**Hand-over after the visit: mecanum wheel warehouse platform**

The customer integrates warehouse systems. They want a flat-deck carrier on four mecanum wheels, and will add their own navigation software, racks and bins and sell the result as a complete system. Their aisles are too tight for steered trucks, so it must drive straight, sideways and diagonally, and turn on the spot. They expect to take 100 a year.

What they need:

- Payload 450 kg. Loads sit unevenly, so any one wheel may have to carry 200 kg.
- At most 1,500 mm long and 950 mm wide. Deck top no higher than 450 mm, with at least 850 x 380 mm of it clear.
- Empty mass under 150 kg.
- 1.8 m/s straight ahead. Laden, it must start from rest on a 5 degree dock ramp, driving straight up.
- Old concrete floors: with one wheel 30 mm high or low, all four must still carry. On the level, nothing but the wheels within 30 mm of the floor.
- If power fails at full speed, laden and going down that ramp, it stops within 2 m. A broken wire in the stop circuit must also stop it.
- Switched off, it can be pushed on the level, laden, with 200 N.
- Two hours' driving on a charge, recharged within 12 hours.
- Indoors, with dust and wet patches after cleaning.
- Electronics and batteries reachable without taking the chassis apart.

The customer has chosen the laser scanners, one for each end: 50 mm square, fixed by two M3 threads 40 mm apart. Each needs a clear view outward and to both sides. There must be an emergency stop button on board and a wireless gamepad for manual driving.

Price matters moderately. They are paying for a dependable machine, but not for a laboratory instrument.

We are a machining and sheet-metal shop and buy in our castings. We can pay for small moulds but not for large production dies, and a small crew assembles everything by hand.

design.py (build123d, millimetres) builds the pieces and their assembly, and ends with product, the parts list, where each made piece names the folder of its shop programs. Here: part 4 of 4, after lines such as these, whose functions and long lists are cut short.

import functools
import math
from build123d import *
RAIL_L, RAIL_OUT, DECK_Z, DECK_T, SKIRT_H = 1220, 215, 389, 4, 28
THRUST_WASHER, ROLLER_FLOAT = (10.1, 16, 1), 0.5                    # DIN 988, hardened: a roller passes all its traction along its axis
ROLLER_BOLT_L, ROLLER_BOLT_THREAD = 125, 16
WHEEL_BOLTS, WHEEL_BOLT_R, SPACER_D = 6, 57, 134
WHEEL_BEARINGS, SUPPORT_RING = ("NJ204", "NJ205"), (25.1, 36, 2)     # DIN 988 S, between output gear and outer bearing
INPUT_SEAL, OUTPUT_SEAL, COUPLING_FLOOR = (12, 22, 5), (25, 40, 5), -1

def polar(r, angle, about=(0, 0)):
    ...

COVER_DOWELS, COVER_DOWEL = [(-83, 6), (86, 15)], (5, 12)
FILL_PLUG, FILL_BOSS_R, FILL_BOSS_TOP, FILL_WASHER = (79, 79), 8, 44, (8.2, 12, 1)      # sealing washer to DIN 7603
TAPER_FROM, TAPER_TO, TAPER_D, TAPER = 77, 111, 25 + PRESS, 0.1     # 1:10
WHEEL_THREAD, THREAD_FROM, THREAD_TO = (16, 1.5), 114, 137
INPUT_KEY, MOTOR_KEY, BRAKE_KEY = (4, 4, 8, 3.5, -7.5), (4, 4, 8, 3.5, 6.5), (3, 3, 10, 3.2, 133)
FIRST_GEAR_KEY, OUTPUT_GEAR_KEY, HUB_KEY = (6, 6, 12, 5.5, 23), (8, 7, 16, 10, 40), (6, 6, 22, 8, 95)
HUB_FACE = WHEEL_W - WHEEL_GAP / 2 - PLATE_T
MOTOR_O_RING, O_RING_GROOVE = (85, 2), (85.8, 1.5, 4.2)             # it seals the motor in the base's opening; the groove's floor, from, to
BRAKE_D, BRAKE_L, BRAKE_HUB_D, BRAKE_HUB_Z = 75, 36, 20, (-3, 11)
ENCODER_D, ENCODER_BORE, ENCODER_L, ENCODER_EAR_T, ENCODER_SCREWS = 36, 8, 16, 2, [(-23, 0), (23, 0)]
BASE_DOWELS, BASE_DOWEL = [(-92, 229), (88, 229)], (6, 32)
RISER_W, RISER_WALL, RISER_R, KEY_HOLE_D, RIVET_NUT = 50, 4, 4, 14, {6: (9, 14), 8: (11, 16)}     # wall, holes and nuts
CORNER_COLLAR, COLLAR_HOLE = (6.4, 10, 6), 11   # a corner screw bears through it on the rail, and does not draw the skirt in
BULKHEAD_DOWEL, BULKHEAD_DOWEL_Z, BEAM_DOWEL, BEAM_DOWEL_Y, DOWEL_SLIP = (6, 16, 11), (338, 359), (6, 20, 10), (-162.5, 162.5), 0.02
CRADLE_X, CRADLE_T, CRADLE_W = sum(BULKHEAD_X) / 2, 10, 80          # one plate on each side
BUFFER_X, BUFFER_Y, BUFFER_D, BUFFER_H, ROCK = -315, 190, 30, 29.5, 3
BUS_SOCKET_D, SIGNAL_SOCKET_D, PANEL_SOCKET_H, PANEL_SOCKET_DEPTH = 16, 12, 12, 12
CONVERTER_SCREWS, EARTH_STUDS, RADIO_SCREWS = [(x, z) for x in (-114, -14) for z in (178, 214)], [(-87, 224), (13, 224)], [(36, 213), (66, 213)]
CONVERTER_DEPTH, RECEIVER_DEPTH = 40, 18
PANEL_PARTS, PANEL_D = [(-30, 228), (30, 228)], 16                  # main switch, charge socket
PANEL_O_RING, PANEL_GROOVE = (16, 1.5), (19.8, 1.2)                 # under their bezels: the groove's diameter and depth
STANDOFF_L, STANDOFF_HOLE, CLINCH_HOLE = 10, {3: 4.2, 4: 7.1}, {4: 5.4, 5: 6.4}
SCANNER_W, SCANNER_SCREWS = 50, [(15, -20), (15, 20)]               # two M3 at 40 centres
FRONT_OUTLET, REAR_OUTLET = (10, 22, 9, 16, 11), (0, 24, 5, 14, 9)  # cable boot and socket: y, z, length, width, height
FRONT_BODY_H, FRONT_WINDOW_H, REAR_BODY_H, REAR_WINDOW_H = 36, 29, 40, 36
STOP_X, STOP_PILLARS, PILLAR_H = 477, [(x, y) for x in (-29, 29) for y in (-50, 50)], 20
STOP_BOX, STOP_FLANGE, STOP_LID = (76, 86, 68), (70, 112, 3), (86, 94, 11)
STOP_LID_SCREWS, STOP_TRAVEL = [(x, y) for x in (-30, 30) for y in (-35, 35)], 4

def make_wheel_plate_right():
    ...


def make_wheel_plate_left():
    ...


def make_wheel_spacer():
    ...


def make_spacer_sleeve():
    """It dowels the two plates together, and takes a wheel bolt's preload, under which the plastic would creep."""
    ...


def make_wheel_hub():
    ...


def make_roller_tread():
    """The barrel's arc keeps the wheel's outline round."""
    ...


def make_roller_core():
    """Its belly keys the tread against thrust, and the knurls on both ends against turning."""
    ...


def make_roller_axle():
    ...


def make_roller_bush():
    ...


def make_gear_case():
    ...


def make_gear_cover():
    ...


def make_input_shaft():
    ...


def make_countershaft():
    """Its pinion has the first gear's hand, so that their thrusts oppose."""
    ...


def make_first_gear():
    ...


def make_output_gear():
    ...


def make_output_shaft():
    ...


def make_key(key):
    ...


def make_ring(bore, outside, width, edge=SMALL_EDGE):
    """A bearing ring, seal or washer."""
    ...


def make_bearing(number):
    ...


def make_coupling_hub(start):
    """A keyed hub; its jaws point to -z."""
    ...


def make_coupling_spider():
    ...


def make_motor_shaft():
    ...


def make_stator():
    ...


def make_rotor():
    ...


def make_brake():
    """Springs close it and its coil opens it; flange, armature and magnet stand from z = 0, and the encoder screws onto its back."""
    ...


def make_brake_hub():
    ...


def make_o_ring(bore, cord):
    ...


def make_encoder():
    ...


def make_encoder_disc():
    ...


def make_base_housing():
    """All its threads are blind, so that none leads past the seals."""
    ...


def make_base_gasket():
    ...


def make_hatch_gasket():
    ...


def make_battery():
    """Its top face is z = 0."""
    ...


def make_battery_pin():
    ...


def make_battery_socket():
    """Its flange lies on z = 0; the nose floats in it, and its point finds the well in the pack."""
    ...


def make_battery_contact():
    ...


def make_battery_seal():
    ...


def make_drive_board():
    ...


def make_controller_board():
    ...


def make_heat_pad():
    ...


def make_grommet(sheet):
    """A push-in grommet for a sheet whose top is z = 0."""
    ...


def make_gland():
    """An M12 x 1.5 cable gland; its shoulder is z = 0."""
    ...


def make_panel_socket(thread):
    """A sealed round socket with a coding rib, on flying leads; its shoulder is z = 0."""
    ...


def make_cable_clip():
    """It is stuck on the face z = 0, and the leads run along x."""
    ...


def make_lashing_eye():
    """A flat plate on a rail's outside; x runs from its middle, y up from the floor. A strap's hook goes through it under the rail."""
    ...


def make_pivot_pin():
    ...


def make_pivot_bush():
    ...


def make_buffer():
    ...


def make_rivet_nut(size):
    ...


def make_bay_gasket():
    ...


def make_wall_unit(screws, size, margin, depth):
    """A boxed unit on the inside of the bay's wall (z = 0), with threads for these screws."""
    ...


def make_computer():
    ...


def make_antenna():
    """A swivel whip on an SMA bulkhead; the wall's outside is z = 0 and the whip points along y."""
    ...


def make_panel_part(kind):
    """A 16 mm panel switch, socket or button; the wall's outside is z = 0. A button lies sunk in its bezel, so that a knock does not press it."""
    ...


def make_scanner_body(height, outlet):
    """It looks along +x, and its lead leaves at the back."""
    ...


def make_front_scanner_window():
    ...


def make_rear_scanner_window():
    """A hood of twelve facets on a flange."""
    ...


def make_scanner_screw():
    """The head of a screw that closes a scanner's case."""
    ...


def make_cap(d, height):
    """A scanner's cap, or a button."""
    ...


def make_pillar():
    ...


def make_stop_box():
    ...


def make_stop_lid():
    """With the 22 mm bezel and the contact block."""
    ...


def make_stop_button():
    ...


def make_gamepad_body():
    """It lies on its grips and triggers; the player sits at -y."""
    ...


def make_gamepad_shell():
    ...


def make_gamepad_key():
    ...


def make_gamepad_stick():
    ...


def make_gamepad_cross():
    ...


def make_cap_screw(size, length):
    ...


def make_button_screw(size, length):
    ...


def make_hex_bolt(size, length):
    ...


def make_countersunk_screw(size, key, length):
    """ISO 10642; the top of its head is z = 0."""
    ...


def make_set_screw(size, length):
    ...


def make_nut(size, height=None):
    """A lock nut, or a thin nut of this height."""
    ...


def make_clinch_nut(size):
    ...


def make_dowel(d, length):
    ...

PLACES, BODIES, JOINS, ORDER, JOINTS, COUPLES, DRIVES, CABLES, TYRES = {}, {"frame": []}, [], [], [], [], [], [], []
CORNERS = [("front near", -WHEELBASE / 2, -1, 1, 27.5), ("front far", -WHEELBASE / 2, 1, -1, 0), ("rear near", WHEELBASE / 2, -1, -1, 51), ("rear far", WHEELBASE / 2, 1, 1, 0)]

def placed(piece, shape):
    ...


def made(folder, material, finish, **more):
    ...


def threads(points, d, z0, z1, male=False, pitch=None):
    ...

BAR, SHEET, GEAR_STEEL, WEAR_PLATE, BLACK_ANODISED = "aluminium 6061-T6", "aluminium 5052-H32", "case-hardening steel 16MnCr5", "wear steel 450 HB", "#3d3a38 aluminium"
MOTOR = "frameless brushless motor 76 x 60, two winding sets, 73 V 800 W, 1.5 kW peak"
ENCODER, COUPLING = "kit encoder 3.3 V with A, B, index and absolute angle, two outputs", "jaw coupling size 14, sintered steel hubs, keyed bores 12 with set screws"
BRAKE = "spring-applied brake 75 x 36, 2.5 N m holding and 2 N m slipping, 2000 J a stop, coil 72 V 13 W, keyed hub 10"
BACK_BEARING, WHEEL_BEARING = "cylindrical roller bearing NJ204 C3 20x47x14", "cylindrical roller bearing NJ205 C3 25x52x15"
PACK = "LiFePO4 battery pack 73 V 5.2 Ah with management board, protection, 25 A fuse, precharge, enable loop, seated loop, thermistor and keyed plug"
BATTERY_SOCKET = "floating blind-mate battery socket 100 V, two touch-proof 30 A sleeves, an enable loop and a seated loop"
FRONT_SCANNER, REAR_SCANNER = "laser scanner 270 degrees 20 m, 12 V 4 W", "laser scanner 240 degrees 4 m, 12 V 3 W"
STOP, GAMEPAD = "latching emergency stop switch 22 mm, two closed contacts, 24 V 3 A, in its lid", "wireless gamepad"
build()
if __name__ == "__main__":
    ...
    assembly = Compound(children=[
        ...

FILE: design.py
        *placed("Roller core", make_roller_core()),  # Roller core
        *placed("Base housing", make_base_housing()),  # Base housing
        *placed("Gear case", make_gear_case()),  # Gear case
        *placed("Gear cover", make_gear_cover()),  # Gear cover
        *placed("Input shaft", make_input_shaft()),  # Input shaft
        *placed("Countershaft", make_countershaft()),  # Countershaft
        *placed("First gear", make_first_gear()),  # First gear
        *placed("Output gear", make_output_gear()),  # Output gear
        *placed("Output shaft", make_output_shaft()),  # Output shaft
        *placed("Motor shaft", make_motor_shaft()),  # Motor shaft
        *placed("Wheel hub", make_wheel_hub()),  # Wheel hub
        *placed("Pivot pin", make_pivot_pin()),  # Pivot pin
        *placed("Pivot bush", make_pivot_bush()),  # Pivot bush
        *placed("Wheel plate right", make_wheel_plate_right()),  # Wheel plate right
        *placed("Wheel plate left", make_wheel_plate_left()),  # Wheel plate left
        *placed("Lashing eye", make_lashing_eye()),  # Lashing eye
        *placed("Wheel spacer", make_wheel_spacer()),  # Wheel spacer
        *placed("Roller tread", make_roller_tread()),  # Roller tread
        *placed("Roller axle", make_roller_axle()),  # Roller axle
        *placed("Spacer sleeve", make_spacer_sleeve()),  # Spacer sleeve
        *placed("Battery seal", make_battery_seal()),  # Battery seal
        *placed("Base gasket", make_base_gasket()),  # Base gasket
        *placed("Hatch gasket", make_hatch_gasket()),  # Hatch gasket
        *placed("Bay gasket", make_bay_gasket()),  # Bay gasket
        *placed("Drive board", make_drive_board()),  # Drive board
        *placed("Controller board", make_controller_board()),  # Controller board
        *placed("Roller bush", make_roller_bush()),  # Roller bush
        *placed("Thrust washer", make_ring(*THRUST_WASHER, 0)),  # Thrust washer
        *placed("Stator", make_stator()),  # Stator
        *placed("Rotor", make_rotor()),  # Rotor
        *placed("Brake", make_brake()),  # Brake
        *placed("Brake hub", make_brake_hub()),  # Brake hub
        *placed("Motor O-ring", make_o_ring(*MOTOR_O_RING)),  # Motor O-ring
        *placed("Encoder", make_encoder()),  # Encoder
        *placed("Encoder disc", make_encoder_disc()),  # Encoder disc
        *placed("Coupling hub", make_coupling_hub(0)),  # Coupling hub
        *placed("Coupling motor hub", make_coupling_hub(90)),  # Coupling motor hub
        *placed("Coupling spider", make_coupling_spider()),  # Coupling spider
        *placed("Bearing 6001 inner ring", make_bearing("6001")[0]),  # Bearing 6001 inner ring
        *placed("Bearing 6001 outer ring", make_bearing("6001")[1]),  # Bearing 6001 outer ring
        *placed("Bearing 6002 inner ring", make_bearing("6002")[0]),  # Bearing 6002 inner ring
        *placed("Bearing 6002 outer ring", make_bearing("6002")[1]),  # Bearing 6002 outer ring
        *placed("Bearing NJ204 inner ring", make_bearing("NJ204")[0]),  # Bearing NJ204 inner ring
        *placed("Bearing NJ204 outer ring", make_bearing("NJ204")[1]),  # Bearing NJ204 outer ring
        *placed("Bearing NJ205 inner ring", make_bearing("NJ205")[0]),  # Bearing NJ205 inner ring
        *placed("Bearing NJ205 outer ring", make_bearing("NJ205")[1]),  # Bearing NJ205 outer ring
        *placed("Input seal", make_ring(*INPUT_SEAL)),  # Input seal
        *placed("Output seal", make_ring(*OUTPUT_SEAL)),  # Output seal
        *placed("Support ring", make_ring(*SUPPORT_RING, 0)),  # Support ring
        *placed("Key 3x10", make_key(BRAKE_KEY)),  # Key 3x10
        *placed("Key 4x8", make_key(INPUT_KEY)),  # Key 4x8
        *placed("Key 6x12", make_key(FIRST_GEAR_KEY)),  # Key 6x12
        *placed("Key 8x16", make_key(OUTPUT_GEAR_KEY)),  # Key 8x16
        *placed("Key 6x22", make_key(HUB_KEY)),  # Key 6x22
        *placed("Battery", make_battery()),  # Battery
        *placed("Battery pin", make_battery_pin()),  # Battery pin
        *placed("Battery socket", make_battery_socket()),  # Battery socket
        *placed("Battery contact", make_battery_contact()),  # Battery contact
        *placed("Heat pad", make_heat_pad()),  # Heat pad
        *placed("Bus socket", make_panel_socket(BUS_SOCKET_D)),  # Bus socket
        *placed("Scanner socket", make_panel_socket(SIGNAL_SOCKET_D)),  # Scanner socket
        *placed("Stop socket", make_panel_socket(SIGNAL_SOCKET_D)),  # Stop socket
        *placed("Release socket", make_panel_socket(SIGNAL_SOCKET_D)),  # Release socket
        *placed("Deck grommet", make_grommet(DECK_T)),  # Deck grommet
        *placed("Buffer", make_buffer()),  # Buffer
        *placed("Converter", make_wall_unit(CONVERTER_SCREWS, 3, (7, 5), CONVERTER_DEPTH)),  # Converter
        *placed("Gamepad receiver", make_wall_unit(RADIO_SCREWS, 3, (7, 12), RECEIVER_DEPTH)),  # Gamepad receiver
        *placed("Computer", make_computer()),  # Computer
        *placed("Antenna", make_antenna()),  # Antenna
        *placed("Main switch", make_panel_part("switch")),  # Main switch
        *placed("Charge socket", make_panel_part("socket")),  # Charge socket
        *placed("Release button", make_panel_part("button")),  # Release button
        *placed("Panel O-ring", make_o_ring(*PANEL_O_RING)),  # Panel O-ring
        *placed("Front scanner", make_scanner_body(FRONT_BODY_H, FRONT_OUTLET)),  # Front scanner
        *placed("Front scanner window", make_front_scanner_window()),  # Front scanner window
        *placed("Front scanner cap", make_cap(42, 5)),  # Front scanner cap
        *placed("Front scanner screw", make_scanner_screw()),  # Front scanner screw
        *placed("Rear scanner", make_scanner_body(REAR_BODY_H, REAR_OUTLET)),  # Rear scanner
        *placed("Rear scanner window", make_rear_scanner_window()),  # Rear scanner window
        *placed("Rear scanner cap", make_cap(39, 3)),  # Rear scanner cap
        *placed("Rear scanner screw", make_scanner_screw()),  # Rear scanner screw
        *placed("Pillar", make_pillar()),  # Pillar
        *placed("Stop box", make_stop_box()),  # Stop box
        *placed("Stop lid", make_stop_lid()),  # Stop lid
        *placed("Stop button", make_stop_button()),  # Stop button
        *placed("Gamepad", make_gamepad_body()),  # Gamepad
        *placed("Gamepad shell", make_gamepad_shell()),  # Gamepad shell
        *placed("Gamepad stick", make_gamepad_stick()),  # Gamepad stick
        *placed("Gamepad cross", make_gamepad_cross()),  # Gamepad cross
        *placed("Gamepad key", make_gamepad_key()),  # Gamepad key
        *placed("Gamepad button A", make_cap(10, 4)),  # Gamepad button A
        *placed("Gamepad button B", make_cap(10, 4)),  # Gamepad button B
        *placed("Gamepad button X", make_cap(10, 4)),  # Gamepad button X
        *placed("Gamepad button Y", make_cap(10, 4)),  # Gamepad button Y
        *placed("Screw M3x6", make_cap_screw(3, 6)),  # Screw M3x6
        *placed("Screw M3x8", make_cap_screw(3, 8)),  # Screw M3x8
        *placed("Screw M3x12", make_cap_screw(3, 12)),  # Screw M3x12
        *placed("Screw M3x20", make_cap_screw(3, 20)),  # Screw M3x20
        *placed("Screw M4x8", make_cap_screw(4, 8)),  # Screw M4x8
        *placed("Screw M4x16", make_cap_screw(4, 16)),  # Screw M4x16
        *placed("Screw M4x40", make_cap_screw(4, 40)),  # Screw M4x40
        *placed("Screw M5x12", make_cap_screw(5, 12)),  # Screw M5x12
        *placed("Screw M5x30", make_cap_screw(5, 30)),  # Screw M5x30
        *placed("Screw M6x70", make_cap_screw(6, 70)),  # Screw M6x70
        *placed("Screw M8x16", make_cap_screw(8, 16)),  # Screw M8x16
        *placed("Screw M8x20", make_cap_screw(8, 20)),  # Screw M8x20
        *placed("Screw M8x25", make_cap_screw(8, 25)),  # Screw M8x25
        *placed("Screw M8x30", make_cap_screw(8, 30)),  # Screw M8x30
        *placed("Screw M8x40", make_cap_screw(8, 40)),  # Screw M8x40
        *placed("Screw M8x80", make_cap_screw(8, 80)),  # Screw M8x80
        *placed("Screw M10x20", make_cap_screw(10, 20)),  # Screw M10x20
        *placed("Corner screw", make_cap_screw(6, 70)),  # Corner screw
        *placed("Corner collar", make_ring(*CORNER_COLLAR)),  # Corner collar
        *placed("Fill plug", make_cap_screw(8, 10)),  # Fill plug
        *placed("Battery screw", make_cap_screw(5, 70)),  # Battery screw
        *placed("Bay battery screw", make_cap_screw(5, 65)),  # Bay battery screw
        *placed("Button screw M4x8", make_button_screw(4, 8)),  # Button screw M4x8
        *placed("Button screw M4x10", make_button_screw(4, 10)),  # Button screw M4x10
        *placed("Button screw M4x12", make_button_screw(4, 12)),  # Button screw M4x12
        *placed("Button screw M4x20", make_button_screw(4, 20)),  # Button screw M4x20
        *placed("Button screw M5x25", make_button_screw(5, 25)),  # Button screw M5x25
        *placed("Countersunk screw M3x10", make_countersunk_screw(3, 2, 10)),  # Countersunk screw M3x10
        *placed("Blanking screw", make_set_screw(8, 10)),  # Blanking screw
        *placed("Bolt M6x16", make_hex_bolt(6, 16)),  # Bolt M6x16
        *placed("Wheel bolt", make_hex_bolt(6, 110)),  # Wheel bolt
        *placed("Roller bolt", make_hex_bolt(5, ROLLER_BOLT_L)),  # Roller bolt
        *placed("Lock nut M5", make_nut(5)),  # Lock nut M5
        *placed("Lock nut M6", make_nut(6)),  # Lock nut M6
        *placed("Wheel nut", make_nut(16)),  # Wheel nut
        *placed("Cable gland", make_gland()),  # Cable gland
        *placed("Gland nut", make_nut(12, 6)),  # Gland nut
        *placed("Cable clip", make_cable_clip()),  # Cable clip
        *placed("Fill washer", make_ring(*FILL_WASHER, 0)),  # Fill washer
        *placed("Antenna nut", make_nut(6, 3)),  # Antenna nut
        *placed("Panel nut", make_nut(16, 8)),  # Panel nut
        *placed("Wheel washer", make_ring(17, 30, 3, 0)),  # Wheel washer
        *placed("Washer M5", make_ring(5.3, 10, 1, 0)),  # Washer M5
        *placed("Pivot washer", make_ring(10.5, 30, 2.5, 0)),  # Pivot washer
        *placed("Cover dowel", make_dowel(*COVER_DOWEL)),  # Cover dowel
        *placed("Base dowel", make_dowel(*BASE_DOWEL)),  # Base dowel
        *placed("Beam dowel", make_dowel(*BEAM_DOWEL[:2])),  # Beam dowel
        *placed("Bulkhead dowel", make_dowel(*BULKHEAD_DOWEL[:2])),  # Bulkhead dowel
        *placed("Clinch nut M4", make_clinch_nut(4)),  # Clinch nut M4
        *placed("Clinch nut M5", make_clinch_nut(5)),  # Clinch nut M5
        *placed("Standoff M3", make_ring(3, STANDOFF_HOLE[3], STANDOFF_L, 0)),  # Standoff M3
        *placed("Standoff M4", make_ring(4, STANDOFF_HOLE[4], STANDOFF_L, 0)),  # Standoff M4
        *placed("Rivet nut M6", make_rivet_nut(6)),  # Rivet nut M6
        *placed("Rivet nut M8", make_rivet_nut(8)),  # Rivet nut M8
    ])

    wheels = [f"{name} wheel" for name, *_ in CORNERS]
    product = {
        "name": "Mecanum wheel warehouse platform",
        "yearly": 100,
        "pieces": {
            "Deck": made("deck", SHEET, BLACK_ANODISED),
            "End cover": made("end_cover", SHEET, BLACK_ANODISED),
            "Rear cover": made("rear_cover", SHEET, BLACK_ANODISED),
            "Base cover": made("base_cover", SHEET, BLACK_ANODISED),
            "Base hatch": made("base_hatch", SHEET, BLACK_ANODISED),
            "Bay tub": made("bay_tub", SHEET, BLACK_ANODISED),
            "Bay lid": made("bay_lid", SHEET, BLACK_ANODISED),
            "Rail near": made("rail_near", BAR, BLACK_ANODISED),
            "Rail far": made("rail_far", BAR, BLACK_ANODISED),
            "Riser near": made("riser_near", BAR, BLACK_ANODISED),
            "Riser far": made("riser_far", BAR, BLACK_ANODISED),
            "Side plate": made("side_plate", BAR, BLACK_ANODISED),
            "Pivot bulkhead": made("pivot_bulkhead", BAR, BLACK_ANODISED),
            "Rocker beam": made("rocker_beam", BAR, BLACK_ANODISED),
            "Cradle plate": made("cradle_plate", BAR, BLACK_ANODISED),
            "Deck bearer": made("deck_bearer", SHEET, "aluminium"),
            "Scanner bracket": made("scanner_bracket", BAR, "black paint"),
            "Stop bracket": made("stop_bracket", BAR, "black paint"),
            "End bearer": made("end_bearer", BAR, "aluminium"),
            "Lead bracket": made("lead_bracket", SHEET, "aluminium"),
            "Deck sleeve": made("deck_sleeve", BAR, "aluminium"),
            "Rail sleeve": made("rail_sleeve", BAR, "aluminium"),
            "Motor housing": made("motor_housing", BAR, "aluminium"),
            "Motor end bell": made("motor_end_bell", BAR, "aluminium"),
            "Roller core": made("roller_core", BAR, "aluminium"),
            "Base housing": made("base_housing", "aluminium A356", "aluminium"),
            "Gear case": made("gear_case", "aluminium A356", "aluminium"),
            "Gear cover": made("gear_cover", "aluminium A356", "aluminium"),
            "Input shaft": made("input_shaft", GEAR_STEEL, "steel"),
            "Countershaft": made("countershaft", GEAR_STEEL, "steel"),
            "First gear": made("first_gear", GEAR_STEEL, "steel"),
            "Output gear": made("output_gear", GEAR_STEEL, "steel"),
            "Output shaft": made("output_shaft", "alloy steel 42CrMo4", "steel", threads=[{"male": True, "d": WHEEL_THREAD[0], "pitch": WHEEL_THREAD[1], "from": [0, 0, THREAD_FROM], "to": [0, 0, THREAD_TO]}]),
            "Motor shaft": made("motor_shaft", "steel C45", "steel"),
            "Wheel hub": made("wheel_hub", "steel C45", "blackened steel", threads=threads([polar(WHEEL_BOLT_R, k * 360 / WHEEL_BOLTS) for k in range(WHEEL_BOLTS)], 6, TAPER_FROM, HUB_FACE)),
            "Pivot pin": made("pivot_pin", "hardened shaft steel", "steel"),
            "Pivot bush": made("pivot_bush", "phosphor bronze", "bronze"),
            "Wheel plate right": made("wheel_plate_right", WEAR_PLATE, "#262624 zinc steel"),
            "Wheel plate left": made("wheel_plate_left", WEAR_PLATE, "#262624 zinc steel"),
            "Lashing eye": made("lashing_eye", WEAR_PLATE, "#262624 zinc steel"),
            "Wheel spacer": made("wheel_spacer", "acetal (POM)", "black plastic"),
            "Roller tread": made("roller_tread", "TPU", "#cdc2a0 plastic"),
            "Roller axle": made("roller_axle", "stainless steel 304", "stainless steel"),
            "Spacer sleeve": made("spacer_sleeve", "stainless steel 304", "stainless steel"),
            "Battery seal": made("battery_seal", "foam", "black rubber"),
            "Base gasket": made("base_gasket", "rubber EPDM", "black rubber"),
            "Hatch gasket": made("hatch_gasket", "rubber EPDM", "black rubber"),
            "Bay gasket": made("bay_gasket", "rubber EPDM", "black rubber"),
            "Drive board": made("drive_board", "FR4", "green"),
            "Controller board": made("controller_board", "FR4", "green"),
            "Roller bush": {"bought": "PTFE-lined flanged bush 10x12x12, flange 16", "material": "bronze", "finish": "bronze", "grams": 4},
            "Thrust washer": {"bought": "hardened stainless shim washer DIN 988 10x16x1", "material": "stainless steel 420", "finish": "stainless steel", "grams": 1},
            "Stator": {"bought": MOTOR, "material": "steel", "finish": "copper", "grams": 1350},
            "Rotor": {"bought": MOTOR, "material": "steel", "finish": "steel", "grams": 500},
            "Brake": {"bought": BRAKE, "material": "steel", "finish": "zinc steel", "grams": 850, "threads": threads(ENCODER_SCREWS, 3, BRAKE_L, BRAKE_L - 8)},
            "Brake hub": {"bought": BRAKE, "material": "steel", "finish": "steel", "grams": 25},
            "Motor O-ring": {"bought": "ORING 85x2", "material": "rubber NBR"},
            "Encoder": {"bought": ENCODER, "material": "plastic", "finish": "black plastic", "grams": 20},
            "Encoder disc": {"bought": ENCODER, "material": "aluminium", "finish": "aluminium", "grams": 5},
            "Coupling hub": {"bought": COUPLING, "material": "steel", "finish": "steel", "grams": 60},
            "Coupling motor hub": {"bought": COUPLING, "material": "steel", "finish": "steel", "grams": 60},
            "Coupling spider": {"bought": COUPLING, "material": "TPU", "finish": "red plastic", "grams": 5},
            "Bearing 6001 inner ring": {"bought": "BEARING 6001"},
            "Bearing 6001 outer ring": {"bought": "BEARING 6001"},
            "Bearing 6002 inner ring": {"bought": "BEARING 6002"},
            "Bearing 6002 outer ring": {"bought": "BEARING 6002"},
            "Bearing NJ204 inner ring": {"bought": BACK_BEARING, "material": "bearing steel 100Cr6", "finish": "steel", "grams": 30},
            "Bearing NJ204 outer ring": {"bought": BACK_BEARING, "material": "bearing steel 100Cr6", "finish": "steel", "grams": 80},
            "Bearing NJ205 inner ring": {"bought": WHEEL_BEARING, "material": "bearing steel 100Cr6", "finish": "steel", "grams": 40},
            "Bearing NJ205 outer ring": {"bought": WHEEL_BEARING, "material": "bearing steel 100Cr6", "finish": "steel", "grams": 100},
            "Input seal": {"bought": "rotary shaft lip seal 12x22x5 NBR, form A of DIN 3760", "material": "rubber NBR", "finish": "black rubber", "grams": 3},
            "Output seal": {"bought": "rotary shaft lip seal 25x40x5 NBR, form A of DIN 3760", "material": "rubber NBR", "finish": "black rubber", "grams": 7},
            "Support ring": {"bought": "support ring DIN 988 S 25x36x2", "material": "spring steel", "finish": "steel"},
            "Key 3x10": {"bought": "parallel key DIN 6885 A 3x3x10", "material": "steel", "finish": "steel"},
            "Key 4x8": {"bought": "parallel key DIN 6885 A 4x4x8", "material": "steel", "finish": "steel"},
            "Key 6x12": {"bought": "parallel key DIN 6885 A 6x6x12", "material": "steel", "finish": "steel"},
            "Key 8x16": {"bought": "parallel key DIN 6885 A 8x7x16", "material": "steel", "finish": "steel"},
            "Key 6x22": {"bought": "parallel key DIN 6885 A 6x6x22", "material": "steel", "finish": "steel"},
            "Battery": {"bought": PACK, "material": "plastic", "finish": "#242220 plastic", "grams": 5100},
            "Battery pin": {"bought": PACK, "material": "brass", "finish": "brass"},
            "Battery socket": {"bought": BATTERY_SOCKET, "material": "PA6-GF30", "finish": "black plastic", "grams": 12},
            "Battery contact": {"bought": BATTERY_SOCKET, "material": "brass", "finish": "brass"},
            "Heat pad": {"bought": "thermal gap pad 26x52x1.5", "material": "silicone", "finish": "grey rubber", "grams": 4},
            "Bus socket": {"bought": "screened M16 panel socket IP67, 12 poles, 150 V 3 A", "material": "brass", "finish": "chrome", "grams": 22, "threads": threads([(0, 0)], BUS_SOCKET_D, 0, -PANEL_SOCKET_DEPTH, True, 1)},
            "Scanner socket": {"bought": "M12 panel socket IP67, A-coded, 8 poles, 30 V 2 A", "material": "brass", "finish": "chrome", "grams": 14, "threads": threads([(0, 0)], SIGNAL_SOCKET_D, 0, -PANEL_SOCKET_DEPTH, True, 1.5)},
            "Stop socket": {"bought": "M12 panel socket IP67, B-coded, 5 poles, 60 V 4 A", "material": "brass", "finish": "chrome", "grams": 14, "threads": threads([(0, 0)], SIGNAL_SOCKET_D, 0, -PANEL_SOCKET_DEPTH, True, 1.5)},
            "Release socket": {"bought": "M12 panel socket IP67, D-coded, 4 poles, 250 V 4 A", "material": "brass", "finish": "chrome", "grams": 14, "threads": threads([(0, 0)], SIGNAL_SOCKET_D, 0, -PANEL_SOCKET_DEPTH, True, 1.5)},
            "Deck grommet": {"bought": "push-in rubber grommet for a 20 mm hole in 4 mm sheet", "material": "rubber", "finish": "black rubber", "grams": 2},
            "Buffer": {"bought": "rubber buffer 30x30 with M8 stud", "material": "rubber", "finish": "black rubber", "grams": 35, "threads": threads([(0, 0)], 8, 0, -CRADLE_T, True)},
            "Converter": {"bought": "DC converter 73 V to 12 V 100 W with undervoltage cut-off", "material": "aluminium", "finish": "aluminium", "grams": 420, "threads": threads(CONVERTER_SCREWS, 3, 0, -9)},
            "Gamepad receiver": {"bought": "2.4 GHz USB gamepad receiver 5 V 0.3 W with a coaxial aerial socket", "material": "plastic", "finish": "black plastic", "grams": 25, "threads": threads(RADIO_SCREWS, 3, 0, -9)},
            "Computer": {"bought": "fanless computer 12 V 25 W with 5 GHz Wi-Fi, Ethernet, USB and an RS-232 port", "material": "aluminium", "finish": "dark grey paint", "grams": 950},
            "Antenna": {"bought": "2.4 and 5 GHz swivel antenna on an SMA bulkhead", "material": "plastic", "finish": "#5a5552 plastic", "grams": 16, "threads": threads([(0, 0)], 6, 0, -10, True, 0.75)},
            "Main switch": {"bought": "latching 16 mm panel switch 125 V DC 3 A", "material": "stainless steel", "finish": "stainless steel", "grams": 20, "threads": threads([(0, 0)], PANEL_D, 0, -20, True, 1)},
            "Charge socket": {"bought": "keyed 16 mm panel socket, 3 poles, 125 V 7 A", "material": "brass", "finish": "chrome", "grams": 18, "threads": threads([(0, 0)], PANEL_D, 0, -20, True, 1)},
            "Release button": {"bought": "momentary 16 mm panel push button, two open contacts, 125 V DC 1 A", "material": "stainless steel", "finish": "stainless steel", "grams": 20, "threads": threads([(0, 0)], PANEL_D, 0, -20, True, 1)},
            "Panel O-ring": {"bought": "ORING 16x1.5", "material": "rubber NBR"},
            "Front scanner": {"bought": FRONT_SCANNER, "material": "aluminium", "finish": "black paint", "grams": 95, "threads": threads(SCANNER_SCREWS, 3, 0, 6)},
            "Front scanner window": {"bought": FRONT_SCANNER, "material": "PC", "finish": "black plastic", "grams": 28},
            "Front scanner cap": {"bought": FRONT_SCANNER, "material": "PC", "finish": "#3a4268 plastic", "grams": 7},
            "Front scanner screw": {"bought": FRONT_SCANNER, "material": "steel", "finish": "blackened steel"},
            "Rear scanner": {"bought": REAR_SCANNER, "material": "aluminium", "finish": "#d8d2c0 paint", "grams": 120, "threads": threads(SCANNER_SCREWS, 3, 0, 6)},
            "Rear scanner window": {"bought": REAR_SCANNER, "material": "PC", "finish": "black plastic", "grams": 34},
            "Rear scanner cap": {"bought": REAR_SCANNER, "material": "PC", "finish": "black plastic", "grams": 6},
            "Rear scanner screw": {"bought": REAR_SCANNER, "material": "steel", "finish": "zinc steel"},
            "Pillar": {"bought": "hexagon pillar M4x20, male and female", "material": "brass", "finish": "chrome", "grams": 7, "threads": threads([(0, 0)], 4, 0, -6, True) + threads([(0, 0)], 4, PILLAR_H, PILLAR_H - 8)},
            "Stop box": {"bought": "flanged ABS control box 76x86x68", "material": "ABS", "finish": "#d5d3d2 plastic", "grams": 110, "threads": threads(STOP_LID_SCREWS, 4, STOP_BOX[2], STOP_BOX[2] - 12)},
            "Stop lid": {"bought": STOP, "material": "ABS", "finish": "#e2e0df plastic", "grams": 95},
            "Stop button": {"bought": STOP, "material": "PC", "finish": "#e5301c plastic", "grams": 12},
            "Gamepad": {"bought": GAMEPAD, "material": "ABS", "finish": "black plastic", "grams": 210},
            "Gamepad shell": {"bought": GAMEPAD, "material": "ABS", "finish": "#dcdcde plastic", "grams": 50},
            "Gamepad stick": {"bought": GAMEPAD, "material": "ABS", "finish": "dark grey plastic", "grams": 4},
            "Gamepad cross": {"bought": GAMEPAD, "material": "ABS", "finish": "dark grey plastic", "grams": 3},
            "Gamepad key": {"bought": GAMEPAD, "material": "ABS", "finish": "dark grey plastic", "grams": 0.1},
            "Gamepad button A": {"bought": GAMEPAD, "material": "ABS", "finish": "#7fae2a plastic", "grams": 1},
            "Gamepad button B": {"bought": GAMEPAD, "material": "ABS", "finish": "#e04030 plastic", "grams": 1},
            "Gamepad button X": {"bought": GAMEPAD, "material": "ABS", "finish": "#6f83d6 plastic", "grams": 1},
            "Gamepad button Y": {"bought": GAMEPAD, "material": "ABS", "finish": "#f2b81c plastic", "grams": 1},
            "Screw M3x6": {"bought": "ISO4762 M3x6", "finish": "zinc steel"},
            "Screw M3x8": {"bought": "ISO4762 M3x8", "finish": "zinc steel"},
            "Screw M3x12": {"bought": "ISO4762 M3x12", "finish": "zinc steel"},
            "Screw M3x20": {"bought": "ISO4762 M3x20", "finish": "zinc steel"},
            "Screw M4x8": {"bought": "ISO4762 M4x8", "finish": "zinc steel"},
            "Screw M4x16": {"bought": "ISO4762 M4x16", "finish": "blackened steel"},
            "Screw M4x40": {"bought": "ISO4762 M4x40", "finish": "zinc steel"},
            "Screw M5x12": {"bought": "ISO4762 M5x12", "finish": "zinc steel"},
            "Screw M5x30": {"bought": "ISO4762 M5x30", "finish": "zinc steel"},
            "Screw M6x70": {"bought": "ISO4762 M6x70", "finish": "blackened steel"},
            "Screw M8x16": {"bought": "ISO4762 M8x16", "finish": "zinc steel"},
            "Screw M8x20": {"bought": "ISO4762 M8x20", "finish": "zinc steel"},
            "Screw M8x25": {"bought": "ISO4762 M8x25", "finish": "blackened steel"},
            "Screw M8x30": {"bought": "ISO4762 M8x30", "finish": "blackened steel"},
            "Screw M8x40": {"bought": "ISO4762 M8x40", "finish": "blackened steel"},
            "Screw M8x80": {"bought": "ISO4762 M8x80", "finish": "zinc steel"},
            "Screw M10x20": {"bought": "ISO4762 M10x20", "finish": "zinc steel"},
            "Corner screw": {"bought": "ISO4762 M6x70", "finish": "zinc steel"},
            "Corner collar": {"bought": "plain steel spacer 6.4x10x6", "material": "steel", "finish": "zinc steel"},
            "Fill plug": {"bought": "ISO4762 M8x10", "finish": "blackened steel"},
            "Battery screw": {"bought": "ISO4762 M5x70", "finish": "zinc steel"},
            "Bay battery screw": {"bought": "ISO4762 M5x65", "finish": "zinc steel"},
            "Button screw M4x8": {"bought": "ISO7380 M4x8", "finish": "blackened steel"},
            "Button screw M4x10": {"bought": "ISO7380 M4x10", "finish": "blackened steel"},
            "Button screw M4x12": {"bought": "ISO7380 M4x12", "finish": "blackened steel"},
            "Button screw M4x20": {"bought": "ISO7380 M4x20", "finish": "zinc steel"},
            "Button screw M5x25": {"bought": "ISO7380 M5x25", "finish": "blackened steel"},
            "Countersunk screw M3x10": {"bought": "ISO10642 M3x10", "finish": "zinc steel"},
            "Blanking screw": {"bought": "ISO4026 M8x10", "finish": "zinc steel"},
            "Bolt M6x16": {"bought": "ISO4017 M6x16", "finish": "zinc steel"},
            "Wheel bolt": {"bought": "ISO4017 M6x110", "finish": "zinc steel"},
            "Roller bolt": {"bought": "hexagon bolt DIN 931 M5x125, 10.9, with a plain shank", "material": "steel", "finish": "zinc steel", "threads": threads([(0, 0)], 5, ROLLER_BOLT_THREAD - ROLLER_BOLT_L, -ROLLER_BOLT_L, True)},
            "Lock nut M5": {"bought": "ISO7040 M5", "finish": "zinc steel"},
            "Lock nut M6": {"bought": "ISO7040 M6", "finish": "zinc steel"},
            "Wheel nut": {"bought": "ISO10511 M16x1.5", "finish": "blackened steel"},
            "Cable gland": {"bought": "GLAND M12", "finish": "chrome"},
            "Gland nut": {"bought": "ISO4035 M12x1.5"},
            "Cable clip": {"bought": "self-adhesive cable clip for an 11 mm bundle", "material": "PA6", "finish": "black plastic", "grams": 1},
            "Fill washer": {"bought": "sealing washer DIN 7603 A 8x12x1", "material": "copper", "finish": "copper", "grams": 0.5},
            "Antenna nut": {"bought": "ISO4035 M6x0.75"},
            "Panel nut": {"bought": "ISO4035 M16x1"},
            "Wheel washer": {"bought": "ISO7089 M16", "finish": "blackened steel"},
            "Washer M5": {"bought": "ISO7089 M5", "finish": "zinc steel"},
            "Pivot washer": {"bought": "large washer ISO 7093 M10", "material": "steel", "finish": "zinc steel"},
            "Cover dowel": {"bought": "ISO2338 5x12"},
            "Base dowel": {"bought": "ISO2338 6x32"},
            "Beam dowel": {"bought": "ISO2338 6x20"},
            "Bulkhead dowel": {"bought": "ISO2338 6x16"},
            "Clinch nut M4": {"bought": "CLINCH M4"},
            "Clinch nut M5": {"bought": "CLINCH M5"},
            "Standoff M3": {"bought": "STANDOFF M3x10"},
            "Standoff M4": {"bought": "STANDOFF M4x10"},
            "Rivet nut M6": {"bought": "flush-head blind rivet nut M6", "material": "steel", "finish": "zinc steel", "grams": 4, "threads": threads([(0, 0)], 6, 0, -RIVET_NUT[6][1])},
            "Rivet nut M8": {"bought": "flush-head blind rivet nut M8", "material": "steel", "finish": "zinc steel", "grams": 6, "threads": threads([(0, 0)], 8, 0, -RIVET_NUT[8][1])},
        },
        "bodies": BODIES,
        "joins": JOINS,
        "joints": JOINTS,
        "stops": [{"joint": "rocker", "at": -ROCK, "between": ["Buffer-1", "Rail near-1"]}, {"joint": "rocker", "at": ROCK, "between": ["Buffer-2", "Rail far-1"]},
                  {"joint": "stop button", "at": STOP_TRAVEL, "between": ["Stop button-1", "Stop lid-1"]}],
        "couples": COUPLES,
        "drives": DRIVES,
        "rolls": {"along": [1, 0, 0], "wheels": TYRES},
        "tools": [{"on": "Deck-1", "at": [0, 0, DECK_Z], "payload_kg": 450}],
        "carries": [{"on": ["Deck-1"], "newtons": 4415}],
        "cables": CABLES,
        "order": ORDER,
        "show": [{"move": {"roll": -600}, "seconds": 2.2}, {"move": {"roll": 300}, "seconds": 2.4}, {"move": {"roll": 0}, "seconds": 1.2}, {"move": {"stop button": STOP_TRAVEL}, "seconds": 0.3}],
        "spec": {"grams": 125500, "volts": 73, "size": [1329, None, 519]},
    }
